Subject: Small six-axis arm for our machine-tending cells

Hello,

We supply machine builders, who fit arms beside moulding machines and presses to unload parts. We need our own small six-axis industrial arm, 300 a year, at no more than 6,000 euros each without cabinet.

It must carry 5 kg, gripper included, with the centre of mass up to 100 mm in front of the tool face and 50 mm off its axis. The tool face must reach at least 850 mm from the base's turning axis. We need ±150° of swing, 200°/s on the three main axes, 300°/s on the wrist axes and a repeatability of ±0.1 mm.

The arm stands on a pedestal 400 by 300 mm, sockets included, on four M10 bolts at 276 by 220 mm. The pedestals carry 60 kg of arm. An arm that was taken off must go back to the same place. Our grippers use four M5 on a 60 mm circle and four M4 on a 78 mm circle, with a 4 mm and a 5 mm pin opposite each other on the larger circle.

Our cabinet supplies 220 V for motors of 2,200 W in all. It connects through two 42-way heavy-duty plugs of size 10B, one for power and one for signals. After a power cut the arm must hold its pose and still know its position.

The cells are indoors, with dust and some spray near the tool: IP40 for the body, IP54 for the wrist.

Our customers repair on site. Motors and short-lived parts must come out with the arm bolted down. If a fault drives a main axis into its end of travel at full speed, no structural part may need replacing.

Regards,
Purchasing, machine-tending cells

# The design

### What 5 kg at full stretch asks of each joint

I take a 390 mm upper arm, a forearm 100 mm above the elbow axis and 410 mm long, and 118 mm from wrist centre to tool face. Straight out, the tool face is 390 + √(528² + 100²) = 927 mm from the shoulder. The shoulder is 45 mm ahead of the base axis, so the reach is 972 mm.

Estimated masses are 6 kg for the upper arm, 8 for the elbow, 5 for the forearm and 2.5 for the wrist. At rest, at the worst pose:

- J2: 9.81 × (5×1.04 + 6×0.20 + 8×0.44 + 5×0.66 + 2.5×0.86) = 151 N m
- J3: 9.81 × (5×0.65 + 8×0.05 + 5×0.27 + 2.5×0.47) = 61 N m
- J4 and J5: 9.81 × (5×0.224 + 2.5×0.05) = 12.2 N m
- J6: 9.81 × 5 × 0.05 = 2.5 N m

J1 lifts nothing and only accelerates. Rated torque below is motor torque × ratio × 0.75, capped by the reducer.

| Axis | Motor and reduction | Needs, N m | Rated / peak, N m | Motor rpm at joint speed |
|---|---|---|---|---|
| J1 | 750 W, belt 24:36, 80:1 | – | 153 / 395 | 4,740 at 237°/s |
| J2 | 750 W, 101:1 | 151 | 178 / 433 | 4,495 at 267°/s |
| J3 | 400 W, 81:1 | 61 | 77 / 178 | 4,995 at 370°/s |
| J4 | 100 W, belt 22:40, 50:1 | 12.2 | 21 / 65 | 5,106 at 337°/s |
| J5 | 100 W, belt 22:26, 50:1 | 12.2 | 14 / 42 | 5,909 at 600°/s |
| J6 | 100 W, 51:1 | 2.5 | 7 / 23 | 4,998 at 588°/s |

The larger motors may turn at 5,000 rpm, the 100 W ones at 6,000. Together they are rated at 2,200 W.

### Choices that set the layout

| Question | Taken | Rejected, and why |
|---|---|---|
| Gearing | strain wave units | Planetary: each arc minute of play is 0.28 mm at 972 mm |
| J1 and J4 | hollow reducer, motor beside it on a belt | Motor on the axis: it blocks the harness |
| J2 and J3 | motor on the axis, harness outside in a conduit | Hollow joints: two more belt stages, against the price |
| Upper arm | one-sided | Two-sided: a second bearing at each end |
| Main links | sand cast | From solid: most of the metal becomes chips. Die cast: tools too dear for 300 a year |

The one-sided arm tilts its shoulder bearing little, because the forearm lies in the robot's mid-plane. That plane is 38 mm from the J2 bearing, so with the wrist straight and the load on its axis, forearm, wrist and load tilt it by 12.5 × 9.81 × 0.038 = 4.7 N m.

Each reducer's crossed roller bearing is also the joint's bearing. Bending puts about 12 MPa in the upper arm's side walls at J2's peak torque, so stiffness and casting set the 7 to 8 mm walls.

### Getting wires through five turning joints

The harness rises through a 28 mm acetal sleeve in J1, leaves the turret in a 19 mm conduit and enters the elbow. A second harness passes J4 through a 15 mm sleeve. Free lengths of 380 mm at J1 and 392 mm at J4 keep the twist below 460° a metre; the cable makers' limits and an endurance run must show that this lasts, or the free lengths must grow.

At J5 the belt drive takes one cheek of the fork. The other cheek carries a hollow stub, through which the J6 leads pass in a wide arc. The stub has 0.4 mm of play and centres itself in its bearing, so the reducer alone sets the axis. The belt's pull stays off the wave generator, whose shaft has a bearing on each side of it.

Every motor has a spring brake and an absolute encoder. Three lithium cells joined by diodes keep the count, and one can be changed without losing position. Each link that holds single wires is bonded to earth.

### What gives way in a crash

Polyurethane buffers meet cast faces about a degree beyond the travel of J1 to J3 and are meant to hold the drives' peak torque. In a full-speed crash the steel neck under the buffer bends. Stretched out, the arm brings by estimate 12.6 × 4.14²/2 = 108 J to J1's stop, plus the motor's share. Its 12 mm neck turns plastic at 12³/6 × 750 = 216 N m, so with the drive cut off it bends by at least 108/216 = 0.50 rad, or 29°. The 22 mm foot is six times as strong, so the stop should be renewed and not the base; the pressure on the cast seat is still to be worked out. So is the bend of J2's block, whose 11 mm neck takes 11.2 × 4.66²/2 = 122 J plus motor and weight.

Below −75° on J3 the wrist or a turned forearm would touch the turret or upper arm, so the downward stop has to act well before. Load, forearm and wrist have 3.1 kg m² about J3, motor and wave generator 0.6 by estimate. At 370°/s, or 6.46 rad/s, that makes 3.7 × 6.46²/2 = 77 J, and the weight pushes on with 61 N m. The 10 mm neck turns plastic at 10³/6 × 750 = 125 N m. Even if the buffer were pushed at the neck's tip, 39.5 mm from its root and 89 mm from the axis, J3 would turn on by only 77/(125 × 89/39.5 − 61) = 0.35 rad, or 20°, with the drive cut off. A lug on the front of the elbow therefore meets the buffer at −51°, and the forearm rests by about −71°. With the motor still pushing at 178 N m it would not stop in time, so the cabinet must cut the drive at the impact; purchasing has yet to confirm that. The neck itself may then bend by 45° and lean on the rim of its well, so a trial must show that it holds and that the rim stays sound.

### Pieces for 300 arms a year

| Pieces | Material | Process and what it asks |
|---|---|---|
| Base, turret, upper arm, elbow, fork, wrist | aluminium A356, T6 | sand cast, all but the upper arm round cores, seats milled; draft 1.1° where patterns pull |
| Forearm tube; tool flange | 6061-T6; 7075-T6 | turned, holes drilled and milled |
| J2 and J3 adapters, J5 shaft, stub | steel C45 | turned; shaft journals ground |
| J6 adapter, J5 bearing cap, pulleys | 6061-T6 | turned, pulleys from toothed bar |
| Stop pins; J2 stop block | 42CrMo4; C45 | turned; milled from flat bar |
| Buffers and pads | polyurethane | cut from extrusions |
| Six covers | PC-ABS | injection moulded in two-plate tools |
| Plates and flat covers | steel S235, aluminium 5052 | laser cut |
| Clip bracket, conduit saddle | steel DC01 | laser cut and bent |
| Conduit clamps | 6061-T6 | milled, anodised |
| Cable sleeves; battery holder | acetal; PA12 | turned; printed in nylon powder |
| Gaskets | foam | laser cut |

Motors, reducers, belts, bearings, seals, connectors, cells and screws are bought.

### Building it, and opening it again

The J1 reducer is screwed under the turret, and both are screwed to the base from below. J2's drive, the upper arm, elbow, forearm and wrist follow, then the harnesses and covers.

With the cover off and the arm propped up, the J2 motor, its adapter and the wave generator come out together after four M4 screws, since the 82 mm bore in the turret's web passes the 80.3 mm generator. J3 works the same way. The J1 motor leaves through a 140 × 102 mm opening at the rear. Clip and earth screws face that opening, so the belt can follow over the harness.

### Against the brief

| Target | Verdict |
|---|---|
| 5 kg, 100 mm ahead, 50 mm off axis | met at rest by these sums, J5 being tightest with 12.2 of 14 N m; fast cycles are to be tested |
| Reach 850 mm | met, 972 mm |
| Swing ±150° | met, ±170° |
| 200 and 300°/s | met, at least 237 and 337°/s |
| Repeatability ±0.1 mm | to be tested |
| 60 kg | met, 53 kg |
| Pedestal 400 × 300 mm | met, 341 × 250 mm with sockets |
| M10 pattern; back to its place | met; holes for a round and a diamond 8 mm pin |
| Gripper face | met, both circles and pins |
| 220 V, 2,200 W, two plugs | met |
| Pose held | met; J5's brake is tightest, 0.32 × 59 = 18.9 N m against 12.2 |
| Position kept | met, by encoders and cells: even at 1 mA an encoder, 3 × 2,600/6 = 1,300 h without power |
| IP40, wrist IP54 | to be tested |
| Motors and short-lived parts out on site | met for motors, belts and cells; changing the harnesses and pulling a bent stop pin out of its blind hole are to be tested |
| Crash spares the structure | to be tested at the stops, hand sums only and J2's unfinished; not met where the hand strikes turret, base or floor first, see the weak spots |
| 6,000 euros | not costed, so quotes must come in before release; sand castings, direct J2 and J3 drives and the outside conduit serve it |

I accept these weak spots, except where I say what must change:

- The 9 mm J1 belt pulls 230 N at peak, with little margin at best: it must be checked against its maker's rating, and belt and pulleys widened if that falls short. The amplifier must be limited to 4.4 N m and the belt is a wear part.
- The brakes of J1, J4 and J5 act through their belts, so a broken belt frees that axis. The manual must forbid anyone to be under hand or load unless they are propped up. Before release it must also say when these belts are renewed; endurance runs have to give that interval.
- The J1 reducer can be changed only with the arm off its pedestal. Its life has to be calculated: if it is short, the brief is missed and the base needs an opening to its screws.
- J3's travel ends at −50°, which costs working room close to the base: the wrist centre comes no nearer to the J2 axis than 368 mm, against 204 mm at −75°. The controller must lock out the poses in which the hand reaches base or floor; so far it has only joint ranges.
- In a downward J3 crash a gripper that points at the shoulder can still reach the turret, so it is inspected afterwards. With the upper arm far forward the wrist strikes base or floor before any J3 stop could act, so the castings are inspected then too. Both cases miss the brief and stay open: the cabinet needs safety-rated limits that stop the arm short of such poses, and we must ask for them.
- Moulds for six covers weigh on 300 arms a year.

Please don't release the arm for production until J3's downward stop has been tried at full speed.

design.py (build123d, millimetres) builds the pieces and their assembly, and ends with product, the parts list, where each made piece names the folder of its shop programs. Its other words: bodies: what moves as one, the first standing still; joins: how the copies of a body hold; joints: a tree, each at 0 in the pose drawn; couples: gears, screws, belts and cables; order: each copy with the way it comes from, and how far; show: about six seconds of the product at work; stands: false if it is held, hung or bolted down; mounted: what a wall, door or bench holds; yearly: how many are made in a year; spec: the ratings, loads, sizes and flows of such a product; drives: what moves each axis; tools: tool points with their payload; harnesses: wires and cables with their ends, holds and runs, cut to length; tolerances: datums, sizes and fits that matter, by piece. Part 1 of 4:

FILE: design.py
"""Six-axis industrial arm for 5 kg: cast aluminium links, AC servos, strain wave gears and three toothed belts."""

import math
from collections import namedtuple
from functools import cache

from build123d import *


X, Y, Z = Vector(1, 0, 0), Vector(0, 1, 0), Vector(0, 0, 1)

# Axes. The robot faces -x; a positive angle leans a link back or lifts it.
J2_HEIGHT, J2_AHEAD, ARM_LENGTH, J4_OFFSET, FOREARM_LENGTH, HAND_LENGTH = 405, 45, 390, 100, 410, 118
POSE = {"J1": 0, "J2": 30, "J3": 0, "J4": 0, "J5": 42, "J6": 0}
RANGE = {"J1": (-170, 170), "J2": (-98, 80), "J3": (-50, 95), "J4": (-180, 180), "J5": (-120, 120), "J6": (-360, 360)}
SPEED = {"J1": 237, "J2": 267, "J3": 370, "J4": 337, "J5": 600, "J6": 588}
PAYLOAD_KG = 5

DRAFT = 1.1  # on cast and moulded faces along the pull
LEAD_IN, SEAM = 0.5, 1
EDGE_BREAK, CAST_ROUND = 0.4, 1  # on the cut and on the cast edges that a hand meets
GASKET, FOAM, GASKET_RING = 1, 1.5, (3.05, 6)  # steel rings round the screws let the foam be squeezed by a third
PILOT_PLAY, BEARING_PRESS, BEARING_SLIP = 0.02, 0.01, 0.01
H7_MIDDLE = 0.02  # the reducers' seats that the boring head can't finish are milled so far above their size, to the middle of their band, and gauged
PITCH = {3: 0.5, 4: 0.7, 5: 0.8, 6: 1, 8: 1.25}
CLEAR = {3: 3.4, 4: 4.5, 5: 5.5, 6: 6.6, 8: 9, 10: 11}
HEADS = {"ISO4762": {3: (5.5, 3, 2.5), 4: (7, 4, 3), 5: (8.5, 5, 4), 6: (10, 6, 5), 8: (13, 8, 6)}, "ISO7380": {3: (5.7, 1.65, 2), 4: (7.6, 2.2, 2.5)}}
WASHERS = {4: (4.3, 9, 0.8), 5: (5.3, 10, 1)}
LOCK_WASHER = (4.3, 8, 0.5)  # drawn without its teeth
EARTH_APART = 12  # in turret and fork, between the screws of the earth lead that arrives and the one that goes on
COVER_WALL, COVER_EDGE, LID_DRAFT = 2.5, 4, 3
COVER_ROOT = COVER_EDGE - COVER_WALL  # in the corners between a cover's walls
INDEX_WIDTH, INDEX_DEPTH, INDEX_LENGTH = 2, 1.2, 8

# AC servos with the usual 80, 60 and 40 mm faces; brake and encoder are built in
Motor = namedtuple("Motor", "frame length flange pilot pilot_h pcd screw screws shaft shaft_l key key_l end_screw seal adapter block torque")
MOTOR_80 = Motor(80, 138, 10, 70, 3, 90, 6, 4, 19, 35, 6, 18, 6, (30, 7), 13, (34, 13, -100, -120), 2.39)
MOTOR_60 = Motor(60, 115, 8, 50, 3, 70, 5, 4, 14, 30, 5, 14, 5, (24, 7), 13, (30, 11, -88, -106), 1.27)
MOTOR_40 = Motor(40, 100, 5, 30, 2.5, 46, 4, 2, 8, 25, 3, 10, 3, (16, 5), 9, (28, 10, -32, -18), 0.32)
WRIST_MOTOR = MOTOR_40._replace(block=(28, 10, -94, -80))  # its sockets lie at the rear, under the wrist cover
POWER_PLUG = {80: ("Mini-Fit 2x3", 13.8, 9.6, 9), 60: ("Micro-Fit 2x3", 9.9, 6.9, 6), 40: ("Micro-Fit 2x3", 9.9, 6.9, 6)}
ENCODER_PLUG = ("Micro-Fit 2x4", 12.9, 6.9, 6)
KEY_PROUD, KEY_BACK, OVERLOAD, EFFICIENCY = 0.4, 1.5, 3, 0.75

# Hat-type strain wave units with a crossed roller bearing, to the catalogue's faces
# The wave generators of J2, J3, J5 and J6 float on Oldham hubs; these, the grease and the units' own O-rings and lip seals are left off
Gear = namedtuple("Gear", "size ratio outer ring length inner cup screw outer_pcd outer_n inner_pcd inner_n rated peak")
GEAR = {"J1": Gear(32, 80, 142, 30, 48, 115, 82, 5, 132, 12, 100, 16, 153, 395),
        "J2": Gear(32, 100, 142, 24, 42, 115, 82, 5, 132, 12, 100, 16, 178, 433),
        "J3": Gear(25, 80, 110, 19, 34, 90, 64, 4, 102, 12, 77, 16, 82, 178),
        "J4": Gear(20, 50, 90, 23, 38, 75, 52, 3, 84, 12, 62, 16, 33, 73),
        "J5": Gear(17, 50, 80, 15, 26, 64, 44, 3, 74, 12, 54, 16, 21, 44),
        "J6": Gear(14, 50, 70, 14, 23.5, 54, 36, 3, 64, 8, 44, 8, 7, 23)}
MOTOR = {"J1": MOTOR_80, "J2": MOTOR_80, "J3": MOTOR_60, "J4": MOTOR_40, "J5": MOTOR_40, "J6": WRIST_MOTOR}
WEB, CAM_BACK = 3, 3  # of a wave generator: under its end screw, and behind the inner ring's face
# The J2 and J3 motors come out under their covers with adapter and wave generator; the adapter's spigot lies in the web that carries the reducer
Adapter = namedtuple("Adapter", "flange pcd room")
ADAPTER = {"J2": Adapter(108, 100, 118), "J3": Adapter(85, 78, 91)}
ADAPTER_WEB, ADAPTER_SCREW_ANGLE = 6.5, 25
# The spigots of these adapters and of the J5 bearing cap close a reducer's grease room, and each carries an O-ring
O_CORD, O_GROOVE, O_FROM_FLANGE, O_LEAD_IN = 1.5, (2, 1.1), 3, (1.2, 30)  # the groove's width and depth; length and angle of the bore's lead-in
O_RING_Z = {"J2": O_FROM_FLANGE - ADAPTER_WEB, "J3": O_FROM_FLANGE - ADAPTER_WEB, "J5": -O_FROM_FLANGE}
Hollow = namedtuple("Hollow", "shaft bore end end_pcd")
HOLLOW = {"J1": Hollow(45, 36, 62.5, 40.5), "J4": Hollow(30, 21, 53.5, 25.5)}
Sleeve = namedtuple("Sleeve", "d bore flange pcd")  # acetal lines each bore in which a harness twists
SLEEVE = {"J1": Sleeve(33, 28, 58, 48), "J4": Sleeve(18, 15, 44, 34), "J5": Sleeve(41.6, 38, 55, 48)}
SLEEVE_FLANGE, SLEEVE_PAST, SLEEVE_GAP = 3, 4, 1
PULLEY_RECESS, PULLEY_WEB, PULLEY_SCREWS, SHAFT_THREAD = 4, 20, 6, 6  # a pulley is screwed on the hollow shaft's end

Belt = namedtuple("Belt", "pitch length width small large")
BELT = {"J1": Belt(5, 400, 9, 24, 36), "J4": Belt(3, 207, 8, 22, 40), "J5": Belt(3, 390, 9, 22, 26)}
Tooth = namedtuple("Tooth", "cord depth groove back face hub_l hub_d flange flange_d press start set_screw")
TOOTH = {5: Tooth(0.57, 2.15, 3.1, 1.7, 11.5, 10, 32, 1.5, 44, 0.08, 6, 4), 3: Tooth(0.38, 1.25, 1.8, 1.2, 10.5, 7, 15, 1, 27, 0.06, 4.5, 3)}
STEP_PROUD = 0.5
MotorPlate = namedtuple("MotorPlate", "along across thick slot_along slot_across screw")
MOTOR_PLATE = {80: MotorPlate(88, 134, 6, 32, 120, 5), 40: MotorPlate(46, 69, 4, 24, 57, 4)}
SLOT_TRAVEL = 4

# End stops of J1 to J3. Polyurethane meets the lugs about a degree beyond the ranges, and holds the drives' peak torque.
# In a crash at full speed the steel neck under it bends and takes the energy. The foot is stronger, so the casting's seat stays sound and only the stop is renewed.
StopPin = namedtuple("StopPin", "neck free foot seat buffer")  # diameter and length of neck and foot, and the buffer's length
STOP_PIN = {"J1": StopPin(12, 40, 22, 30, 24), "J3": StopPin(10, 39.5, 16, 36, 26)}
STOP_PAST, BUFFER_D, GLUE_GAP = 1, 22, 0.1
STOP_PIN_PRESS, STOP_ROOT, STOP_RELIEF = 0.04, 2.5, (10, 3)  # the relief under a foot takes the air
STOP_THICK, STOP_FOOT, STOP_NECK, STOP_HEAD, STOP_HEIGHT, STOP_BLEND = 25, (64, 12), 11, (26, 16), 52, 5.5  # J2's block
STOP_PAD, STOP_SCREWS, STOP_SLOT, STOP_SLOT_FLOOR, STOP_GAP = 4, 48, (34, STOP_FOOT[0] + 0.2, 4.5), -76, 4  # the gap also clears the turret's sloping back

# Rubber-lined P-clips hold the harnesses where they start to twist
CLIP_D, CLIP_BAND, CLIP_LINING, CLIP_EYE = {"base": 15, "elbow": 9, "forearm": 9, "wrist": 7}, (9, 1.2), (12, 2), 8

# Base, in the frame of the floor
BARREL_R, BASE_TOP, BASE_WALL, BASE_BLEND = 117.5, 252.5, 7, 5
FOOT_FRONT, BASE_REAR, FOOT_HALF, FOOT_TOP, FOOT_R = -124, 182, 125, 18, 10
PAD_H, PAD_X, PAD_Y = 5, 45, 40
PAD_RUN_OUT, BOX_CORNER_FROM, FOOT_HEEL_FROM = 3.2, 24, 98  # where the edge breaks end: off the pads, up the box, and along the foot's rear
BOLT_X, BOLT_Y = (-110, 166), 110
BOLT_SEAT = 20  # spot faces on the drafted foot
BOX_HALF, BOX_TOP, BOX_SHOULDER, BOX_RIDGE = 83, 210, 179, 147
DECK_Z, DECK_SEAT, DECK_BOSS, DECK_HOLE = (204, 214), 210, (128, 198), 80
DECK_RIB = 24  # the casting's riser feeds the deck's boss through this rib
SHELF_X, SHELF_Y, SHELF_Z = (96, 154), 50, (164, 175)
STOP_BOSS, J1_STOP_R = (20, 234), 130
FOOT_DOWELS, FOOT_DOWEL = [(-89, 110), (147, -110)], (8, 10)  # for a round and a diamond pin in the floor, so that the robot goes back to its place
SIDE_AT, SIDE_COVER, SIDE_SCREWS, SIDE_WINDOW = (139, 100), (75, 120, 3), (64, 109), (56, 96)
REAR_Z, REAR_PLATE, REAR_SCREWS, REAR_WINDOW = 93, (152, 132, 4), (132, 118), (140, 102)  # the J1 motor passes with its plate
SOCKET, SOCKET_FLANGE, SOCKET_ROOM, SOCKET_SCREWS = (43, 73, 29), (93, 4), (35, 65), (32, 83)  # bulkhead housing of size 10B, EN 175301-801
SOCKETS_APART, SOCKET_PEGS, INSERT = 90, (7, 27, 17, 5), (34, 64, 20)
CONTACT_LENGTH, EARTH_TERMINAL = 8, (10, 6, 8)
FLOOR_PLATE_T, FLOOR_PLATE_HALF, FLOOR_SCREWS = 1.5, 116, [(-106, 64), (-64, 106), (64, 106), (126, 96)]
LEDGE_X, LEDGE, BASE_CLIP = 52, (18, BASE_WALL), (57, 80)  # the ledges for clip and earth screws face the rear opening, and freeze with the wall
BASE_EARTH, BASE_POSTS = [(-58, 72), (-58, 54)], [(-47, 36), (47, 36)]
CELL, CELL_PITCH, HOLDER, BOARD, BOARD_AT, BOARD_POST, BOARD_SCREWS = (14.4, 50), 17.8, (53, 92, 3), (50, 28, 1.6), 31, 7.4, (43, 21)
CELL_FROM, HOLDER_SCREW_AT = -38, -42.5

# Turret, in the frame of the floor
DISC_Z, HEAD_R, TURRET_Y = (BASE_TOP + SEAM, 280.5), 81, (-55.5, 22)
TURRET_FRONT, TURRET_HEEL, TURRET_WALL = [(-111, 273), (-98, 320)], (103, 316), 8
FLARE, FLARE_FRONT, TURRET_BLEND, LUG_BLEND = [(TURRET_Y[0], 324), (-75, 276)], -87, 4, 3
J1_LUG, J1_LUG_NOSE, J2_LUG, J2_LUG_ANGLE = (145, 10, 270), 9.5, (98, 10, -24), 117
J2_LUG_SLOPE = (85, -40)  # its near flank leans in from this radius to this y
J2_REAR_LUG = (98, 22)  # reach and thickness
TURRET_FLOOR, TURRET_HOLE, BRIDGE_X, BRIDGE_Z, BRIDGE = 275, 64, 12, (277, 297), 8
DISC_POCKET = (80, 108, 271)
HATCH_AT, HATCH, HATCH_SCREWS, HATCH_WINDOW = (33, 319), (86, 50, 2), (74, 36), (60, 38)
TURRET_CLAMP = (22, -60, 318)
TURRET_EARTH, EARTH_BOSS = (50, -30, 322), (14, 3)  # the boss's top; its width at the wall, and its draft
J2_COVER, J2_COVER_END, J2_BUMP = 98, 136, (48, 69, 130)
J2_FOOT, J2_EARS, EAR = (126, 48), (120, 58), (13, 4)

# Upper arm: origin on J2, z toward J3
HUB_R, ARM_HALF, ARM_PARTING, ARM_EDGE = 80, 60.5, -68, 4
ARM_INNER = [(-56.5, -90), (-56.5, 82), (-62, 116), (-62, 290), (-52.5, 328), (-52.5, 460)]
ARM_OUTER = [(-84, 460), (-84, 386), (-112, 342), (-112, 36), (-86, 10), (-86, -90)]
CHANNEL_R, CHANNEL_DEPTH, ARM_WALL = 42, 16, 8
CHANNEL = [(0, ARM_OUTER[2][0] + CHANNEL_DEPTH - CHANNEL_R)]
RECESS = {"J2": (63, -80.5), "J3": (46, -78.5)}
RECESS_DRAFT, RECESS_BLEND, CHANNEL_BLEND = 7, 2.5, 8
ARM_POCKETS, POCKET_R, POCKET_DRAFT = [(131, 179), (185, 233), (239, 287)], 5, 2  # slim ribs and corners, so that the walls feed their junctions
J3_STOP_AT = (90, 32)  # radius, and degrees ahead of the arm's line
J3_STOP_WELL = (20, 13.5)  # room for the pin's neck to bend
SADDLE_Z, SADDLE_SCREWS, SADDLE, BRIDGE_T, SADDLE_T = 206, 90, (106, 16), 5, 2
CONDUIT_D = 19
CLAMP_D, CLAMP_H, CLAMP_PCD, CLAMP_SCREWS, CLAMP_GAP, CLAMP_HOLE = 50, 16, 38, 30, 0.6, 27

# Elbow: origin on J3, J4 along -x
ELBOW_X, ELBOW_Y, ELBOW_Z, ELBOW_WALL = (-76, 62), (-50.5, 102), (50, 162), 7.5
J3_HOUSING_R, J3_HOUSING_Y, J3_BOSS = 65, 1, (61.5, -51.5)
NECK_R, NECK_END, GUSSET_R, GUSSET_X = 50, -97, 45, -58
J4_SEAT_X, J4_HOLE, J4_SINK = -126, 52, (72, -78)
J4_BOSS_X, ELBOW_POST = -44, (16, 141)
ELBOW_CLIP, ELBOW_EARTH, CLIP_LUG = (40, -37, 122), [(J4_BOSS_X, -8, 143), (40, -37, 78)], (12, 24, 10)
ELBOW_CLAMP = (2, -51.5, 116)
ELBOW_COVER_H, ELBOW_COVER_R, ELBOW_COVER_SCREWS, ELBOW_COVER_NOTCH = 15, 11, (130, 86), 5.3
J3_COVER_R, J3_COVER_END, J3_EAR_R, J3_EAR_ANGLES = 56.5, 104, 60, (10, -80, -170)
J3_NUB = (46, -140, 4.5, 10)
J3_GASKET = (26, 58, 2, 3)  # half width, length, gap and foam round the wires' way into the cover
WIRE_HOLE, J3_LUG = (30, 10, 46), (88, -29, -8)
J3_FRONT_LUG = (-98, -60, -0.5, 21)  # stops the forearm so early that it can't fold onto turret or upper arm while the pin's neck bends

# Forearm tube, along J4 from the face that bears on the reducer
TUBE_R, TUBE_NECK_R, TUBE_MOUTH, TUBE_CONE = 51, 40, 28.5, (-10, -22)
TUBE_BORE, TUBE_END_WALL, TUBE_HOLE, TUBE_SPIGOT, TUBE_PCD = 68, 10, 34, (42, 3), 54
TUBE_DOWEL = (5, 12)  # a diamond pin: the spigot centres, the pin only clocks

# Fork: origin on J5, x toward the elbow
FORK_R, FORK_REAR, FORK_HALF, SLOT_HALF, SLOT_END, SLOT_R = 44, 220, 76, 54, 84, 9.5
FORK_WALL, FORK_REAR_WALL, CHEEK = 8, 12, 62
FORK_SCREWS = [(-40, 0), (81, 40), (81, -40), (215.5, 39.5), (215.5, -39.5)]
BELT_DOME, DOME_BOSS, DOME_SKIRT = (14, 18), (7.6, 6), 2  # a cover's height and rounding, its screw bosses, and its upright rim, which takes the gate above the gasket
FAR_DOME = (28, 40)  # deep enough for the harness's arc into the stub
J5_SPOT = (68, 0.3)  # the reducer's seat, faced with its bore and dowel holes
CAP_FLANGE, CAP_NOSE, RETAINER, INPUT_SPACER, J5_DOWEL = (62, 3), (26, 9.5), (18, 1), (8.1, 11), (3, 16)
DIAMOND, DIAMOND_PRESS = (0.02, 0.8, 6), 0.015  # play, width of lands and length of a diamond pin's relieved end; its shank's oversize
# The J5 input shaft has a bearing on each side of the wave generator, and a seal on its collar
INPUT_BEARING, PILOT_BEARING, PILOT_BOSS, INPUT_SEAL, INPUT_HUB = (8, 22, 7), (8, 16, 5), (24, 6), (10, 18, 4), (18, 7.5)
STUB_FLANGE, STUB_D, STUB_BORE, STUB_PCD, SUPPORT_BEARING = (69, 3), 54, 42, 62, (50, 65, 7)
STUB_FLOAT = 0.4  # the reducer alone sets the J5 axis: the stub centres itself in its bearing before it is screwed tight
FORK_CLIP, FORK_EARTH, POST_FLATS, POST_LENGTH = (162, 30), (88, -18), 7, 70

# Wrist: origin on J5, J6 along -x
WRIST_R, WRIST_END, BLOCK_HALF, BLOCK_X, BLOCK_R, BOSS_R, BOSS_HALF = 44, -104, 44.5, (-46, 45), 8, 43, 53.2
SHOULDER_BLEND, BOSS_BLEND, BARREL_BLEND = 3, 1.5, 3
CORNER_ROUND = [(46, -46.5), (55, -43.5), (61, -37)]  # radius and x of the arc that rounds off the block's four front corners
WRIST_ROOM, WRIST_FLOOR, WRIST_LEDGE, WRIST_EARTH = 36, -21.5, -60, (-28, -25)
# The wrist's clip stands on a bracket behind the motor and leans toward the stub, so that the harness crosses J5 in one wide arc
WRIST_CLIP, WRIST_CLIP_LEAN = (32, 23.5, 2), 30
BRACKET, BRACKET_END, BRACKET_FOOT, BRACKET_SCREWS = (2, 11, 2), 6, (-25, 10, 24), 14  # thickness, width and bend radius; the foot's y, length and width
WRIST_WINDOW = (46, -44)  # cored round the motor as far as this x; behind it the floor is milled
WRIST_COVER_H, WRIST_SCREWS = 6.5, 72
J6_SEAT_X, FLANGE_T = -83, 13.5
TOOL_HOLES, TOOL_PINS = [(60, 5), (78, 4)], (78, 4, 5)

TUBE_END = FORK_REAR - FOREARM_LENGTH - J4_SEAT_X


def pitch_r(belt, teeth):
    return teeth * belt.pitch / (2 * math.pi)


def centres(belt):
    """The distance between the pulleys of a belt."""
    free = belt.length - (belt.small + belt.large) * belt.pitch / 2
    step = pitch_r(belt, belt.large) - pitch_r(belt, belt.small)
    return (free + math.sqrt(free ** 2 - 8 * step ** 2)) / 4


def clip_centre(d):
    """Where the bundle lies, seen from the clip's screw."""
    return d / 2 + CLIP_EYE, 0, d / 2 + CLIP_LINING[1]


def shifted(plane, x=0, y=0, z=0):
    return Plane(plane.origin + Vector(x, y, z), plane.x_dir, plane.z_dir)


# Where each link stands
FLOOR = Location()
ARM = Pos(-J2_AHEAD, 0, J2_HEIGHT) * Rot(0, POSE["J2"], 0)
ELBOW = ARM * Pos(0, 0, ARM_LENGTH) * Rot(0, POSE["J3"], 0)
FORK = ELBOW * Pos(-FOREARM_LENGTH, 0, J4_OFFSET)
WRIST = FORK * Rot(0, POSE["J5"], 0)

# Each reducer's seat lies under its outer ring, with z toward the inner ring's face
J1_SEAT = Plane((0, 0, DECK_SEAT + GEAR["J1"].length), X, -Z)
J2_ARM_SEAT = Plane((0, -24, 0), X, -Y)
J2_SEAT = shifted(J2_ARM_SEAT, x=-J2_AHEAD, z=J2_HEIGHT)
J3_SEAT = Plane((0, -28, 0), X, -Y)
J3_ARM_SEAT = shifted(J3_SEAT, z=ARM_LENGTH)
J4_SEAT = Plane((J4_SEAT_X, 0, J4_OFFSET), Y, X)
J4_FORK_SEAT = shifted(J4_SEAT, x=FOREARM_LENGTH, z=-J4_OFFSET)
J5_SEAT = Plane((0, GEAR["J5"].length - SLOT_HALF, 0), X, -Y)
J6_SEAT = Plane((J6_SEAT_X, 0, 0), Z, -X)

# Each motor's face: z along the shaft, y toward its sockets
J1_MOTOR = Plane((centres(BELT["J1"]), 0, SHELF_Z[0] - MOTOR_PLATE[80].thick), Y, Z)
J2_MOTOR = Plane(J2_SEAT.offset(-MOTOR_80.adapter).origin, -X, -Y)
J3_MOTOR = J3_SEAT.offset(-MOTOR_60.adapter)
J4_MOTOR = Plane((J4_BOSS_X + MOTOR_PLATE[40].thick, centres(BELT["J4"]), J4_OFFSET), -Z, -X)
J5_MOTOR = Plane((centres(BELT["J5"]), -CHEEK, 0), Z, -Y)
J6_MOTOR = Plane(J6_SEAT.offset(-MOTOR_40.adapter).origin, Y, -X)

# Faces that take covers and fittings, with z out of the casting
NEAR_SIDE = Plane((SIDE_AT[0], -BOX_HALF, SIDE_AT[1]), X, -Y)
FAR_SIDE = Plane((SIDE_AT[0], BOX_HALF, SIDE_AT[1]), -X, Y)
HOLDER_FACE = Plane(FAR_SIDE.origin, X, -Y)
REAR_FACE = Plane((BASE_REAR, 0, REAR_Z), Y, X)
SOLE, UNDERSIDE = (Plane((0, 0, z), X, -Z) for z in (0, PAD_H))
LEDGE_FACE = Plane.YZ.offset(LEDGE_X)
TURRET_UNDER, TURRET_NEAR = Plane((0, 0, DISC_Z[0]), X, -Z), Plane((0, TURRET_Y[0], 0), X, -Y)
HATCH_FACE = Plane((HATCH_AT[0], TURRET_Y[1], HATCH_AT[1]), -X, Y)
J2_COVER_FACE = Plane((-J2_AHEAD, TURRET_Y[1], J2_HEIGHT), -X, Y)
J2_WEB_BACK, J3_WEB_BACK = (Plane(seat.offset(-ADAPTER_WEB).origin, X, Y) for seat in (J2_SEAT, J3_SEAT))
TURRET_CLAMP_FACE = Plane(TURRET_CLAMP, X, -Y)
TURRET_EARTH_FACE = Plane(TURRET_EARTH, Z, Y)
SADDLE_FACE = Plane((0, ARM_OUTER[2][0], SADDLE_Z), X, -Y)
ELBOW_CLAMP_FACE = Plane(ELBOW_CLAMP, X, -Y)
J3_COVER_FACE = Plane((0, J3_HOUSING_Y, 0), -X, Y)
J3_COVER_TOP = Plane(Pos(0, J3_HOUSING_Y, ELBOW_Z[0] - J3_GASKET[2]) * Rot(-DRAFT, 0, 0))
ELBOW_REAR = Plane((ELBOW_X[1], sum(ELBOW_Y) / 2, sum(ELBOW_Z) / 2), Y, X)
FORK_NEAR = Plane((0, -FORK_HALF, 0), X, -Y)
FORK_FAR = Plane((0, FORK_HALF, 0), X, Y)
STUB_FACE = Plane((0, CHEEK, 0), X, Y)
FORK_EARTH_FACE = Plane((FORK_EARTH[0], CHEEK, FORK_EARTH[1]), Z, Y)
WRIST_REAR = Plane((BLOCK_X[1], 0, 0), Y, X)
CLIP_ASIDE, _, CLIP_HEIGHT = clip_centre(CLIP_D["wrist"])
BRACKET_SEAT = Plane(Vector(WRIST_CLIP) + Z * CLIP_ASIDE, -Z, Y.rotate(Axis.Z, -WRIST_CLIP_LEAN)).offset(CLIP_HEIGHT - CLIP_BAND[1])

# The floor of the J2 stop block's slot: x along the front lug's face where the pad meets it, z out of the arm
J2_STOP_ANGLE, J2_STOP_WIDTH = J2_LUG_ANGLE + RANGE["J2"][0] - STOP_PAST, STOP_HEAD[0] + 2 * STOP_PAD
J2_STOP = Plane(J2_ARM_SEAT.location * Rot(0, 0, 90 + J2_STOP_ANGLE)
                * Pos(HEAD_R + STOP_GAP + STOP_THICK / 2, -J2_LUG[1] - J2_STOP_WIDTH / 2, J2_ARM_SEAT.origin.Y - STOP_SLOT_FLOOR) * Rot(180, 0, 0))

# The roots of the stop pins' necks
J1_STOP = Plane((J1_STOP_R, 0, STOP_BOSS[1]), X, Z)
J3_STOP = Plane((Pos(0, ARM_INNER[-1][0] - J3_STOP_WELL[1], ARM_LENGTH) * Rot(0, J3_STOP_AT[1], 0) * Pos(0, 0, -J3_STOP_AT[0])).position, X, Y)

# Holes and bores. A hole starts at its point and runs against "out"; kind: through, tap, tap through or ream; sink: a counterbore's diameter and depth.
Holes = namedtuple("Holes", "points out d depth kind sink")
Bore = namedtuple("Bore", "at out d depth")


def polar(r, angle):
    return r * math.cos(math.radians(angle)), r * math.sin(math.radians(angle))


def ring(pcd, count, first=0):
    return [polar(pcd / 2, first + 360 * k / count) for k in range(count)]


def pair(apart):
    return [(-apart / 2, 0), (apart / 2, 0)]


def corners(width, height, y=0):
    return [(i * width / 2, y + j * height / 2) for i in (-1, 1) for j in (-1, 1)]


def holes(plane, z, spots, d, depth, kind="through", sink=None, way=1):
    return Holes([plane.from_local_coords((x, y, z)) for x, y in spots], plane.z_dir * way, d, depth, kind, sink)


def bore(plane, d, mouth, floor):
    return Bore(plane.offset(mouth).origin, plane.z_dir * math.copysign(1, mouth - floor), d, abs(mouth - floor))


def level(plane, **coordinate):
    """How far along the plane's z the given x, y or z lies."""
    (axis, value), = coordinate.items()
    return (value - getattr(plane.origin, axis.upper())) * getattr(plane.z_dir, axis.upper())


def outer_ring(g):
    return ring(g.outer_pcd, g.outer_n, 180 / g.outer_n)


def inner_ring(g):
    return ring(g.inner_pcd, g.inner_n) if g.inner_n == 16 else ring(g.inner_pcd, 4, -15) + ring(g.inner_pcd, 4, 15)


def motor_ring(m):
    return ring(m.pcd, m.screws, 45)


def adapter_ring(joint):
    return [spot for side in (-1, 1) for spot in ring(ADAPTER[joint].pcd, 2, side * ADAPTER_SCREW_ANGLE)]


def plate_slots(m):
    return corners(MOTOR_PLATE[m.frame].slot_across, MOTOR_PLATE[m.frame].slot_along)


def hub_holes(seat, g, outside, sink=None):
    """Clearance holes from a link's outer face down to a reducer's inner ring."""
    return holes(seat, outside, inner_ring(g), CLEAR[g.screw], outside - g.length, sink=sink)


G1, G2, G3, G4, G5, G6 = GEAR.values()
CLAMP_SPOTS = [polar(CLAMP_PCD / 2, a) for a in (-135, -90, -45)]
FLOOR_SPOTS = [(x, s * y) for x, y in FLOOR_SCREWS for s in (-1, 1)]
J5_DOWEL_SPOTS, TUBE_DOWEL_SPOT = ring(G5.inner_pcd, 2, 180 / G5.inner_n), ring(TUBE_PCD, 1)
J3_EAR_SPOTS = [polar(J3_EAR_R, 180 - a) for a in J3_EAR_ANGLES]
HOLDER_SPOTS = [(x, HOLDER_SCREW_AT) for x, _ in pair(CELL_PITCH)]
BRACKET_SPOTS = [(BRACKET_FOOT[0], BRACKET_SEAT.origin.Z + z) for z, _ in pair(BRACKET_SCREWS)]
BOARD_SPOTS = corners(*BOARD_SCREWS, BOARD_AT)

BASE_HOLES = {
    "bolts": holes(Plane.XY, FOOT_TOP + 2, [(x, s * BOLT_Y) for x in BOLT_X for s in (-1, 1)], CLEAR[10], FOOT_TOP + 2, sink=(BOLT_SEAT, 3.5)),
    "deck": hub_holes(J1_SEAT, G1, level(J1_SEAT, z=DECK_BOSS[1])),
    "shelf": holes(J1_MOTOR, MOTOR_PLATE[80].thick, plate_slots(MOTOR_80), 5, SHELF_Z[1] - SHELF_Z[0], "tap through", way=-1),
    "floor": holes(UNDERSIDE, 0, FLOOR_SPOTS, 4, 8, "tap"),
    "clip": holes(LEDGE_FACE, 0, [BASE_CLIP], 4, LEDGE[1], "tap through"),
    "earth": holes(LEDGE_FACE, 0, BASE_EARTH, 4, LEDGE[1], "tap through"),
    "near": holes(NEAR_SIDE, 0, corners(*SIDE_SCREWS), 3, BASE_WALL, "tap through"),
    "far": holes(FAR_SIDE, 0, corners(*SIDE_SCREWS), 3, BASE_WALL, "tap through"),
    "rear": holes(REAR_FACE, 0, corners(*REAR_SCREWS), 4, BASE_WALL, "tap through"),
    "dowels": holes(Plane.XY, 0, FOOT_DOWELS, *FOOT_DOWEL, "ream", way=-1),
    "stop": holes(J1_STOP, -STOP_PIN["J1"].seat, [(0, 0)], *STOP_RELIEF)}
BASE_BORES = {"pilot": bore(Plane.XY, G1.inner, DECK_Z[1], DECK_SEAT), "stop": bore(J1_STOP, STOP_PIN["J1"].foot, 0, -STOP_PIN["J1"].seat)}
TURRET_HOLES = {
    "J1": holes(J1_SEAT, 0, outer_ring(G1), 5, 11.5, "tap"),
    "J2": holes(J2_SEAT, 0, outer_ring(G2), 5, 12.5, "tap"),
    "adapter": holes(J2_SEAT, 0, adapter_ring("J2"), 4, ADAPTER_WEB, "tap through"),
    "earth": holes(TURRET_EARTH_FACE, 0, pair(EARTH_APART), 4, 9, "tap"),
    "clamp": holes(TURRET_CLAMP_FACE, 0, CLAMP_SPOTS, 3, 7.5, "tap"),
    "cover": holes(J2_COVER_FACE, 0, corners(*J2_EARS), 4, 9.5, "tap"),
    "hatch": holes(HATCH_FACE, 0, corners(*HATCH_SCREWS), 4, TURRET_WALL, "tap through")}
TURRET_BORES = {
    "J1": bore(J1_SEAT, G1.outer, level(J1_SEAT, z=DISC_Z[0]), 0),
    "J2": bore(J2_SEAT, G2.outer, level(J2_SEAT, y=TURRET_Y[0]), 0),
    "adapter": bore(J2_SEAT, G2.cup, 0, -MOTOR_80.adapter),
    "conduit": bore(TURRET_CLAMP_FACE, CLAMP_HOLE, 0, -14)}
ARM_FACE = {"J2": level(J2_ARM_SEAT, y=ARM_INNER[0][0]), "J3": level(J3_ARM_SEAT, y=ARM_INNER[-1][0])}
ARM_HOLES = {
    "J2": hub_holes(J2_ARM_SEAT, G2, level(J2_ARM_SEAT, y=RECESS["J2"][1])),
    "J3": hub_holes(J3_ARM_SEAT, G3, level(J3_ARM_SEAT, y=RECESS["J3"][1])),
    "saddle": holes(SADDLE_FACE, 0, pair(SADDLE_SCREWS), 5, ARM_WALL, "tap through"),
    "J2 stop": holes(J2_STOP, 0, ring(STOP_SCREWS, 2, 90), 6, 14.5, "tap"),
    "J3 stop": holes(J3_STOP, -STOP_PIN["J3"].seat, [(0, 0)], *STOP_RELIEF)}
J3_STOP_BORES = {"well": bore(J3_STOP, *J3_STOP_WELL, 0), "seat": bore(J3_STOP, STOP_PIN["J3"].foot, 0, -STOP_PIN["J3"].seat)}
ARM_BORES = {"J2": bore(J2_ARM_SEAT, G2.inner, ARM_FACE["J2"], G2.length), "J3": bore(J3_ARM_SEAT, G3.inner, ARM_FACE["J3"], G3.length)}
ELBOW_HOLES = {
    "J3": holes(J3_SEAT, 0, outer_ring(G3), 4, 12.5, "tap"),
    "adapter": holes(J3_SEAT, 0, adapter_ring("J3"), 4, ADAPTER_WEB, "tap through"),
    "J4": hub_holes(J4_SEAT, G4, level(J4_SEAT, x=J4_SINK[1])),
    "plate": holes(J4_MOTOR, MOTOR_PLATE[40].thick, plate_slots(MOTOR_40), 4, 9, "tap", way=-1),
    "post": holes(Plane.YZ, J4_BOSS_X, [ELBOW_POST], 4, 9, "tap"),
    "earth": Holes([Vector(p) for p in ELBOW_EARTH], X, 4, 9, "tap", None),
    "clip": Holes([Vector(ELBOW_CLIP)], X, 4, CLIP_LUG[2], "tap through", None),
    "clamp": holes(ELBOW_CLAMP_FACE, 0, CLAMP_SPOTS, 3, ELBOW_WALL + 1, "tap through"),
    "J3 cover": holes(J3_COVER_FACE, 0, J3_EAR_SPOTS, 3, 7.5, "tap"),
    "rear": holes(ELBOW_REAR, 0, corners(*ELBOW_COVER_SCREWS), 4, 9.5, "tap")}
ELBOW_BORES = {
    "J3": bore(J3_SEAT, G3.outer, level(J3_SEAT, y=J3_BOSS[1]), 0),
    "adapter": bore(J3_SEAT, G3.cup, 0, -MOTOR_60.adapter),
    "J4": bore(J4_SEAT, G4.inner, level(J4_SEAT, x=NECK_END), G4.length),
    "conduit": bore(ELBOW_CLAMP_FACE, CLAMP_HOLE, 0, -ELBOW_WALL - 2)}
TUBE_HOLES = {
    "J4": holes(Plane.XY, 0, outer_ring(G4), 3, 8, "tap"),
    "dowel": holes(Plane.XY, TUBE_END, TUBE_DOWEL_SPOT, TUBE_DOWEL[0], TUBE_DOWEL[1] / 2 + LEAD_IN, "ream", way=-1),
    "fork": holes(Plane.XY, TUBE_END, ring(TUBE_PCD, 8, 22.5), CLEAR[5], TUBE_END_WALL, way=-1)}
FORK_HOLES = {
    "tube": holes(J4_FORK_SEAT, TUBE_END, ring(TUBE_PCD, 8, 22.5), 5, FORK_REAR_WALL, "tap through"),
    "tube dowel": holes(J4_FORK_SEAT, TUBE_END, TUBE_DOWEL_SPOT, TUBE_DOWEL[0], TUBE_DOWEL[1] / 2, "ream"),
    "J5": hub_holes(J5_SEAT, G5, level(J5_SEAT, y=-CHEEK)),
    "J5 dowel": holes(J5_SEAT, level(J5_SEAT, y=-CHEEK), J5_DOWEL_SPOTS, J5_DOWEL[0], CHEEK - SLOT_HALF + LEAD_IN, "ream"),
    "plate": holes(J5_MOTOR, 0, plate_slots(MOTOR_40), 4, CHEEK - SLOT_HALF, "tap through"),
    "clip": holes(Plane.XZ, -CHEEK, [FORK_CLIP], 4, CLIP_LUG[2], "tap through", way=-1),
    "earth": holes(FORK_EARTH_FACE, 0, pair(EARTH_APART), 4, 9, "tap"),
    "stub": holes(STUB_FACE, 0, ring(STUB_PCD, 4, 45), 3, CHEEK - SLOT_HALF, "tap through"),
    "near": holes(FORK_NEAR, 0, FORK_SCREWS, 3, 7, "tap"),
    "far": holes(FORK_FAR, 0, FORK_SCREWS, 3, 7, "tap")}
FORK_BORES = {
    "tube": bore(J4_FORK_SEAT, TUBE_SPIGOT[0], TUBE_END, TUBE_END - FORK_REAR_WALL - 1),
    "cap": bore(Plane.XZ, G5.cup, CHEEK, SLOT_HALF - 1),
    "stub": bore(STUB_FACE, STUB_D, 0, SLOT_HALF - CHEEK - 1)}
WRIST_HOLES = {
    "J5": holes(J5_SEAT, 0, outer_ring(G5), 3, 9, "tap"),
    "J6": holes(J6_SEAT, -MOTOR_40.adapter, outer_ring(G6), 3, 8, "tap"),
    "earth": holes(WRIST_REAR, 0, [WRIST_EARTH], 4, 9, "tap"),
    "bracket": holes(WRIST_REAR, 0, BRACKET_SPOTS, 3, 7.5, "tap"),
    "rear": holes(WRIST_REAR, 0, corners(WRIST_SCREWS, WRIST_SCREWS), 3, 7.5, "tap")}
WRIST_BORES = {
    "J5": bore(J5_SEAT, G5.outer, level(J5_SEAT, y=-BOSS_HALF), 0),
    "bearing": bore(Plane.XZ, SUPPORT_BEARING[1] - BEARING_PRESS, -BOSS_HALF, SUPPORT_BEARING[2] - BOSS_HALF),
    "J6": bore(J6_SEAT, G6.outer, level(J6_SEAT, x=WRIST_END), -MOTOR_40.adapter)}
PILOT_SEAT = bore(J5_SEAT, PILOT_BEARING[1] - BEARING_PRESS, PILOT_BOSS[1], PILOT_BOSS[1] - PILOT_BEARING[2])
FLANGE_FACE = level(J6_SEAT, x=-HAND_LENGTH)
FLANGE_HOLES = {
    "J6": hub_holes(Plane.XY, G6, FLANGE_FACE, sink=(6.5, 4.5)),
    "inner": holes(Plane.XY, FLANGE_FACE, ring(TOOL_HOLES[0][0], 4, 45), TOOL_HOLES[0][1], 8, "tap"),
    "outer": holes(Plane.XY, FLANGE_FACE, ring(TOOL_HOLES[1][0], 4, 45), TOOL_HOLES[1][1], 8, "tap"),
    **{f"pin {d}": holes(Plane.XY, FLANGE_FACE, [spot], d, 6, "ream") for spot, d in zip(ring(TOOL_PINS[0], 2), TOOL_PINS[1:])}}
CLAMP_SPLIT = Plane((0, 0, CLAMP_H / 2), X, Y)
CLAMP_FOOT_HOLES = {
    "fixing": holes(Plane.XY, CLAMP_H, CLAMP_SPOTS, CLEAR[3], CLAMP_H, sink=(6.5, 2)),
    "cap": holes(CLAMP_SPLIT, -CLAMP_GAP / 2, pair(CLAMP_SCREWS), 3, 7, "tap")}
CLAMP_CAP_HOLES = {"cap": holes(CLAMP_SPLIT, CLAMP_D / 2, pair(CLAMP_SCREWS), CLEAR[3], CLAMP_D / 2, sink=(6.5, 11))}


def adapter_holes(joint):
    g, m = GEAR[joint], MOTOR[joint]
    face, spots, screw = (-ADAPTER_WEB, adapter_ring(joint), 4) if joint in ADAPTER else (0, outer_ring(g), g.screw)
    return {"ring": holes(Plane.XY, -m.adapter, spots, CLEAR[screw], m.adapter + face, way=-1),
            "motor": holes(Plane.XY, -m.adapter, motor_ring(m), m.screw, m.adapter + face, "tap through", way=-1)}


def sleeve_holes(joint):
    return {"flange": holes(Plane.XY, -SLEEVE_FLANGE, ring(SLEEVE[joint].pcd, 3), CLEAR[3], SLEEVE_FLANGE, way=-1)}


def set_screw_holes(hub, shaft, z, screw):
    """Two set screws at a right angle."""
    return {name: Holes([way * (hub / 2) + Z * z], way, screw, (hub - shaft) / 2, "tap through", None) for name, way in (("first", -X), ("second", Y))}


GENERATOR_HOLES = set_screw_holes(INPUT_HUB[0], MOTOR_40.shaft, INPUT_HUB[1] + 4, 3)
CAP_HOLES = {"ring": holes(Plane.XY, CAP_FLANGE[1], inner_ring(G5) + J5_DOWEL_SPOTS, CLEAR[3], CAP_FLANGE[1])}
STUB_HOLES = {"ring": holes(Plane.XY, STUB_FLANGE[1], ring(STUB_PCD, 4, 45), CLEAR[3] + STUB_FLOAT, STUB_FLANGE[1]),
              "sleeve": holes(Plane.XY, STUB_FLANGE[1], ring(SLEEVE["J5"].pcd, 3, 180), 3, 6, "tap")}


# Features that many pieces share. Each works on the part that is being built.

def rod(plane, d, z0, z1, mode=Mode.ADD, at=((0, 0),)):
    with Locations(*[plane.location * Pos(x, y, (z0 + z1) / 2) for x, y in at]):
        Cylinder(d / 2, abs(z1 - z0), mode=mode)


def prism(plane, outline, z0, z1, mode=Mode.ADD, taper=0):
    extrude(plane.offset(z0) * outline, amount=abs(z1 - z0), dir=plane.z_dir * math.copysign(1, z1 - z0), taper=taper, mode=mode)


def drafted(plane, outline, z0, z1, mode=Mode.ADD, draft=DRAFT):
    """A prism that narrows from z0 toward z1."""
    face = (plane.offset(z0) * outline).face()
    way = plane.z_dir * math.copysign(1, z1 - z0)
    extrude(face if face.normal_at().dot(way) > 0 else -face, amount=abs(z1 - z0), taper=draft, mode=mode)


def turned(profile, plane=Plane.XY, mode=Mode.ADD):
    """Revolves (radius, z) points about the plane's z."""
    with BuildSketch(Plane(plane.origin, plane.x_dir, -plane.y_dir)) as section:
        Polygon(*profile, align=None)
    revolve(section.sketch, Axis(plane.origin, plane.z_dir), mode=mode)


def oblong(width, height, r=0, at=(0, 0)):
    with BuildSketch() as outline:
        with Locations(at):
            RectangleRounded(width, height, r) if r else Rectangle(width, height)
    return outline.sketch


def span(x0, x1, y0, y1, r=0):
    return oblong(x1 - x0, y1 - y0, r, ((x0 + x1) / 2, (y0 + y1) / 2))


def polygon(points, r=0):
    if sum(a[0] * b[1] - a[1] * b[0] for a, b in zip(points, [*points[1:], points[0]])) < 0:
        points = points[::-1]
    with BuildSketch() as outline:
        Polygon(*points, align=None)
        if r:
            fillet(outline.vertices(), r)
    return outline.sketch


def tangent_angle(r, point, side):
    """Where a line from the point touches a circle about the origin."""
    return math.degrees(math.atan2(point[1], point[0]) + side * math.acos(r / math.hypot(*point)))


def pilot_of(h):
    """Diameter and full-size depth of the drilled hole under a thread or a reamed hole."""
    if h.kind == "ream":
        return h.d - 0.2, h.depth + 1
    return h.d - PITCH[h.d], h.depth + 3 * PITCH[h.d]


def drill(table):
    for h in table.values():
        r = h.d / 2
        profile = [(0, 0), (h.sink[0] / 2, 0), (h.sink[0] / 2, -h.sink[1]), (r, -h.sink[1])] if h.sink else [(0, 0), (r, 0)]
        if h.kind in ("tap", "ream"):
            d, deep = pilot_of(h)
            profile += [(r, -h.depth), (d / 2, -h.depth), (d / 2, -deep), (0, -deep - 0.3 * d)]
        else:
            profile += [(r, -h.depth - 0.5), (0, -h.depth - 0.5)]
        with BuildPart() as hole:
            turned(profile)
        with Locations(*[Plane(p, z_dir=h.out) for p in h.points]):
            add(hole.part, mode=Mode.SUBTRACT)


def bore_out(table):
    for b in table.values():
        r = b.d / 2
        turned([(0, 0), (r + LEAD_IN, 0), (r, -LEAD_IN), (r, -b.depth), (0, -b.depth)], Plane(b.at, z_dir=b.out), Mode.SUBTRACT)


def o_ring_lead_in(plane, d):
    """Eases an O-ring into the bore whose mouth lies in the plane."""
    length, angle = O_LEAD_IN
    turned([(0, 0), (d / 2 + length * math.tan(math.radians(angle)), 0), (d / 2, -length), (0, -length)], plane, Mode.SUBTRACT)


def countersink(plane, d):
    """Breaks the edge of a hole's mouth."""
    r = d / 2 + EDGE_BREAK
    turned([(0, 1), (r + 1, 1), (r - 1, -1), (0, -1)], plane, Mode.SUBTRACT)


def faces_in(part, plane):
    return part.faces().filter_by(GeomType.PLANE).filter_by(lambda f: f.normal_at().dot(plane.z_dir) > 0.9999 and abs(plane.to_local_coords(f.center()).Z) < 0.01)


def border(shapes):
    """The edges that the faces or wires do not share."""
    edges = [edge for shape in shapes for edge in shape.edges()]
    return ShapeList(edge for edge in edges if edges.count(edge) == 1)


def outline_in(part, plane):
    return border(face.outer_wire() for face in faces_in(part, plane))


def arris(section, plan, *kept):
    """What a cast round takes off the upper edge of a slab with this section across y, outside the areas that are kept."""
    size = 2 * plan.bounding_box().diagonal
    with BuildPart() as slab:
        prism(Plane.YZ, section, -size, size)
        prism(Plane.XY, plan, 0, size, Mode.INTERSECT)
        split(bisect_by=Plane.ZX)
        top = slab.faces().sort_by(Axis.Z)[-1]
        add(slab.part.fillet(CAST_ROUND, top.edges().filter_by(lambda e: e.center().Y > 1)), mode=Mode.SUBTRACT)
        mirror(about=Plane.ZX)
        for area in kept:
            prism(Plane.XY, area, 0, size, Mode.SUBTRACT)
    return slab.part

def index_mark(plane, r, angle, z0, z1):
    """The groove by which an axis is set to zero."""
    rod(plane, INDEX_WIDTH, z0, z1, Mode.SUBTRACT, [polar(r + INDEX_WIDTH / 2 - INDEX_DEPTH, angle)])


def rise(length):
    """What the draft makes of a length along the pull."""
    return length * math.tan(math.radians(DRAFT))


def roof(half, z0, z1):
    """A section across y whose top, z1 high at its edges, rises with the draft toward the parting at y = 0."""
    return polygon([(-half, z0), (half, z0), (half, z1), (0, z1 + rise(half)), (-half, z1)])


# Castings: the outer body, the room that the core leaves, and the machined piece.

def box_outline(inset=0, rear=BASE_REAR + 3):
    slope = (BOX_TOP - BOX_SHOULDER) / (BASE_REAR - BOX_RIDGE)
    ridge = BOX_RIDGE - inset * 0.4
    return polygon([(0, PAD_H - 1.5 * inset), (rear, PAD_H - 1.5 * inset), (rear, BOX_TOP - inset - (rear - ridge) * slope), (ridge, BOX_TOP - inset), (0, BOX_TOP - inset)])


@cache
def base_body():
    rear = BASE_REAR + 1
    with BuildPart() as body:
        prism(Plane.YZ, roof(FOOT_HALF, 0, FOOT_TOP), 2 * FOOT_FRONT, 2 * rear)
        rod(Plane.XY, 2 * BARREL_R, PAD_H, BASE_TOP)
        with BuildPart() as box:
            for side in (-1, 1):
                drafted(Plane.XZ, box_outline(), 0, side * BOX_HALF)
            fillet(box.edges().filter_by(lambda e: abs(e.center().Y) > BOX_HALF - 1 and e.center().Z > BOX_SHOULDER), 3)
        on_barrel = body.edges().filter_by(lambda e: abs(math.hypot(e.center().X, e.center().Y) - BARREL_R) < 0.1)
        fillet(on_barrel.filter_by(lambda e: 2 * FOOT_TOP < e.center().Z <= BOX_TOP), BASE_BLEND)
        on_foot = body.edges().filter_by(lambda e: FOOT_TOP < e.center().Z < FOOT_TOP + 3)
        fillet(on_foot.filter_by(lambda e: FOOT_FRONT < e.center().X < BASE_REAR and 1 < abs(e.center().Y) < FOOT_HALF - 1), BASE_BLEND)
        with BuildSketch() as foot:
            add(polygon([(FOOT_FRONT, -FOOT_HALF), (rear, -FOOT_HALF), (rear + rise(FOOT_HALF), 0), (rear, FOOT_HALF), (FOOT_FRONT, FOOT_HALF), (FOOT_FRONT - rise(FOOT_HALF), 0)]))
            fillet(foot.vertices().filter_by(lambda v: abs(v.Y) > 1), FOOT_R)
        extrude(amount=2 * BASE_TOP, mode=Mode.INTERSECT)
        add(arris(roof(FOOT_HALF, 0, FOOT_TOP), foot.sketch, span(BASE_REAR - 1, 2 * rear, -BOX_HALF - BASE_BLEND, BOX_HALF + BASE_BLEND)), mode=Mode.SUBTRACT)
        with BuildPart():
            r, top = STOP_BOSS
            with BuildSketch():
                SlotCenterPoint((BARREL_R, 0), (J1_STOP_R, 0), 2 * r)
            extrude(amount=BASE_TOP)
            prism(Plane.YZ, roof(2 * r, BOX_SHOULDER, top - rise(2 * r)), BARREL_R - BASE_WALL, BASE_REAR, Mode.INTERSECT)
    return body.part


@cache
def base_room():
    inside, half = 2 * (BARREL_R - BASE_WALL), BOX_HALF - BASE_WALL
    with BuildPart() as room:
        rod(Plane.XY, inside, -BASE_WALL, DECK_Z[0])
        fillet(room.edges().sort_by(Axis.Z)[-1], 4)
        with BuildPart() as cup:
            rod(Plane.XY, inside, DECK_Z[1], BASE_TOP + BASE_WALL)
            fillet(cup.edges().sort_by(Axis.Z)[0], 4)
        with BuildPart() as box:
            prism(Plane.XZ, box_outline(BASE_WALL + 1, BASE_REAR - BASE_WALL), -half, half)
            fillet(box.edges().filter_by(lambda e: e.center().Z > 0 and e.center().X > 1), 3)
        rod(Plane.XY, DECK_BOSS[0], DECK_BOSS[1], DECK_Z[0], Mode.SUBTRACT)
        prism(Plane.XZ, span(-DECK_RIB / 2, DECK_RIB / 2, DECK_BOSS[1], DECK_SEAT, 3), 0, -BARREL_R, Mode.SUBTRACT)
        rod(Plane.XY, DECK_HOLE, DECK_BOSS[1], DECK_Z[1])
        for side in (-1, 1):
            prism(Plane.XY, oblong(SHELF_X[1] - SHELF_X[0], 2 * (BOX_HALF - SHELF_Y), 6, (sum(SHELF_X) / 2, side * BOX_HALF)), *SHELF_Z, Mode.SUBTRACT)
        for spots in ([BASE_CLIP], BASE_EARTH):
            (y, top), (_, low) = spots[0], spots[-1]
            ledge = oblong(BARREL_R - abs(y) + LEDGE[0], top - low + LEDGE[0], 8, ((y + math.copysign(BARREL_R, y)) / 2, (top + low) / 2))
            prism(LEDGE_FACE, ledge, 0, -LEDGE[1], Mode.SUBTRACT)
        for face in (NEAR_SIDE, FAR_SIDE):
            prism(face, oblong(*SIDE_WINDOW, 6), -BASE_WALL - 1, BASE_WALL)
        prism(REAR_FACE, oblong(*REAR_WINDOW, 6), -BASE_WALL - 1, BASE_WALL)
    return room.part


def between_pads(past=0, gap=0):
    """The cross that the four pads leave free under the foot."""
    with BuildSketch() as cross:
        add(span(FOOT_FRONT + PAD_X + gap, BASE_REAR - PAD_X - gap, -FLOOR_PLATE_HALF - past, FLOOR_PLATE_HALF + past))
        add(span(-FLOOR_PLATE_HALF - past, BASE_REAR - gap + past, PAD_Y + gap - FOOT_HALF, FOOT_HALF - PAD_Y - gap))
    return cross.sketch


@cache
def base_faced():
    with BuildPart() as base:
        add(base_body())
        add(base_room(), mode=Mode.SUBTRACT)
        split(bisect_by=REAR_FACE, keep=Keep.BOTTOM)
        split(bisect_by=Plane.XY.offset(BASE_TOP), keep=Keep.BOTTOM)
        prism(Plane.XY, between_pads(past=20), 0, PAD_H, Mode.SUBTRACT)
        chamfer(base.edges().filter_by(Axis.Z).filter_by(lambda e: e.center().Z < PAD_H), LEAD_IN)
    return base.part


def make_base():
    with BuildPart() as base:
        add(base_faced())
        chamfer(faces_in(base, Plane.XY.offset(BASE_TOP)).edges() + outline_in(base, SOLE), EDGE_BREAK)
        cut = oblong(2 * BASE_BLEND, math.sqrt(2) * EDGE_BREAK)
        for side in (-1, 1):
            prism(Plane((BASE_REAR, side * BOX_HALF, 0), X - Y * side, Z), cut, BOX_CORNER_FROM, BOX_TOP, Mode.SUBTRACT)
            heel = Plane((BASE_REAR, 0, FOOT_TOP + rise(FOOT_HALF)), X - Z, Y * side).rotated((-side * DRAFT, 0, 0))
            prism(heel, cut, FOOT_HEEL_FROM, FOOT_HALF, Mode.SUBTRACT)
        pads = base.faces().filter_by(lambda f: f.center().Z < PAD_H - 1).edges()
        chamfer(faces_in(base, UNDERSIDE).edges() - pads, EDGE_BREAK)
        with BuildPart():
            add(base_faced())
            prism(Plane.XY, between_pads(past=20) - between_pads(past=25, gap=PAD_RUN_OUT), PAD_H, PAD_H + 1, Mode.INTERSECT)
        bore_out(BASE_BORES)
        drill(BASE_HOLES)
        chamfer([edge for pad in faces_in(base, SOLE) for edge in pad.inner_wires().edges()], EDGE_BREAK)
        bolts = BASE_HOLES["bolts"]
        for x, y, z in bolts.points:
            countersink(Plane((x, y, FOOT_TOP + rise(FOOT_HALF - BOLT_Y))).rotated((math.copysign(DRAFT, -y), 0, 0)), BOLT_SEAT)
            countersink(Plane((x, y, z - bolts.sink[1])), bolts.d)
        index_mark(Plane.XY, BARREL_R, -90, BASE_TOP - INDEX_LENGTH, BASE_TOP)
    return base.part


def turret_outline():
    centre = Vector(-J2_AHEAD, J2_HEIGHT)
    heel = Vector(TURRET_HEEL)
    nape = centre + polar(HEAD_R, tangent_angle(HEAD_R, tuple(heel - centre)[:2], 1))
    chin = centre + polar(HEAD_R, 218)
    tail = nape + (heel - nape) * ((TURRET_FRONT[0][1] - nape.Y) / (heel.Y - nape.Y))
    with BuildSketch() as outline:
        with BuildLine():
            Polyline(TURRET_FRONT[0], tail, nape)
            ThreePointArc(nape, centre + (-HEAD_R, 0), chin)
            ThreePointArc(chin, TURRET_FRONT[1], TURRET_FRONT[0])
        make_face()
    return outline.sketch


def lug_outline(r, reach, half, nose=LUG_BLEND):
    """A lug along x that blends into a round flank."""
    with BuildSketch() as outline:
        add(span(0, reach, -half, half, nose))
        Circle(r)
        fillet(outline.vertices().filter_by(lambda v: r / 2 < v.X < r and abs(v.Y) > 1), LUG_BLEND)
        add(span(r - TURRET_WALL, reach, -half - 2 * LUG_BLEND, half + 2 * LUG_BLEND), mode=Mode.INTERSECT)
    return outline.sketch


def j2_lug_outline(reach=J2_LUG[0], more=0):
    return Pos(-J2_AHEAD, J2_HEIGHT) * Rot(0, 0, 90 + J2_LUG_ANGLE) * lug_outline(HEAD_R - 1, reach, J2_LUG[1] + more)


def j2_rear_lug_outline():
    """Square to the stop block's rear pad."""
    (reach, thick), face = J2_REAR_LUG, -J2_LUG[1] - J2_STOP_WIDTH
    return Pos(-J2_AHEAD, J2_HEIGHT) * Rot(0, 0, 90 + J2_STOP_ANGLE - RANGE["J2"][1] - STOP_PAST) * span(HEAD_R - 8, reach, face - thick, face, 3)


@cache
def turret_body():
    near, far = TURRET_Y
    with BuildPart() as body:
        drafted(Plane.XZ, turret_outline(), 0, -far)
        fillet(body.faces().sort_by(Axis.Y)[-1].edges(), 3)
        drafted(Plane.XZ, turret_outline(), 0, -FLARE[1][0])
        prism(Plane.YZ, polygon([(near, 2 * J2_HEIGHT), *FLARE, (-BARREL_R, FLARE[1][1]), (-BARREL_R, 2 * J2_HEIGHT)]), -2 * BARREL_R, 2 * BARREL_R, Mode.SUBTRACT)
        prism(Plane.YZ, roof(BARREL_R + 1, *DISC_Z), -BARREL_R - 1, BARREL_R + 1)
        turned([(BARREL_R, 0), (2 * BARREL_R, 0), (2 * BARREL_R, FLARE[0][1]), (BARREL_R, FLARE[0][1])], mode=Mode.SUBTRACT)
        root = body.edges().filter_by(lambda e: DISC_Z[1] < e.bounding_box().min.Z and e.bounding_box().max.Z < DISC_Z[1] + 3)
        fillet(root.filter_by(lambda e: math.hypot(e.center().X, e.center().Y) < BARREL_R - 1), TURRET_BLEND)
        with BuildPart(mode=Mode.SUBTRACT):
            prism(Plane.XY, polygon([(-2 * BARREL_R, near), (FLARE_FRONT, near), (FLARE_FRONT + 2 * rise(BARREL_R), -BARREL_R), (-2 * BARREL_R, -BARREL_R)], TURRET_BLEND), DISC_Z[1], FLARE[0][1])
            prism(Plane.YZ, roof(BARREL_R + 1, *DISC_Z), -2 * BARREL_R, 0, Mode.SUBTRACT)
        with BuildSketch(mode=Mode.PRIVATE) as disc:
            Circle(BARREL_R)
        heel, toe = span(0, 2 * BARREL_R, FLARE[1][0] - 1, far + TURRET_BLEND), span(-2 * BARREL_R, 0, near, 0)
        add(arris(roof(BARREL_R + 1, *DISC_Z), disc.sketch, heel, toe), mode=Mode.SUBTRACT)
        with BuildPart():
            for side in (-1, 1):
                drafted(Plane.XZ, span(-J1_LUG[0] - 1, TURRET_WALL - BARREL_R, DISC_Z[0] - 2, J1_LUG[2]), 0, side * 2 * J1_LUG[1])
            with BuildSketch(Plane.XZ) as cove:
                add(span(BARREL_R - 1, BARREL_R + LUG_BLEND - 1, J1_LUG[2] - 1, J1_LUG[2] + LUG_BLEND))
                with Locations((BARREL_R + LUG_BLEND - 0.2, J1_LUG[2] + LUG_BLEND - 0.2)):
                    Circle(LUG_BLEND, mode=Mode.SUBTRACT)
            revolve(cove.sketch, Axis.Z)
            prism(Plane.XY, Rot(0, 0, 180) * lug_outline(BARREL_R - 0.2, J1_LUG[0], J1_LUG[1], J1_LUG_NOSE), 0, DISC_Z[1], Mode.INTERSECT)
        with BuildPart():
            drafted(Plane.XZ, j2_lug_outline(), -J2_LUG[2], -near)
            (start, tip), end = J2_LUG_SLOPE, J2_LUG[0] + 1
            turned([(start - 1, 1 - near), (end, -tip), (end, 1 - near)], shifted(Plane.XZ, x=-J2_AHEAD, z=J2_HEIGHT), Mode.SUBTRACT)
        drafted(Plane.XZ, j2_rear_lug_outline(), 0, -near)
        turned([(0, 0), (CLAMP_D / 2 + 0.5, 0), (CLAMP_D / 2 + 2, -TURRET_WALL), (0, -TURRET_WALL)], TURRET_CLAMP_FACE)
    return body.part


def motor_window(m, play=2):
    """The opening that a motor passes with its sockets."""
    with BuildSketch() as window:
        RectangleRounded(m.frame + 2 * play, m.frame + 2 * play, 5)
        add(span(-m.block[0] / 2 - play, m.block[0] / 2 + play, 0, m.frame / 2 + m.block[1] + 2 * play, 3))
    return window.sketch
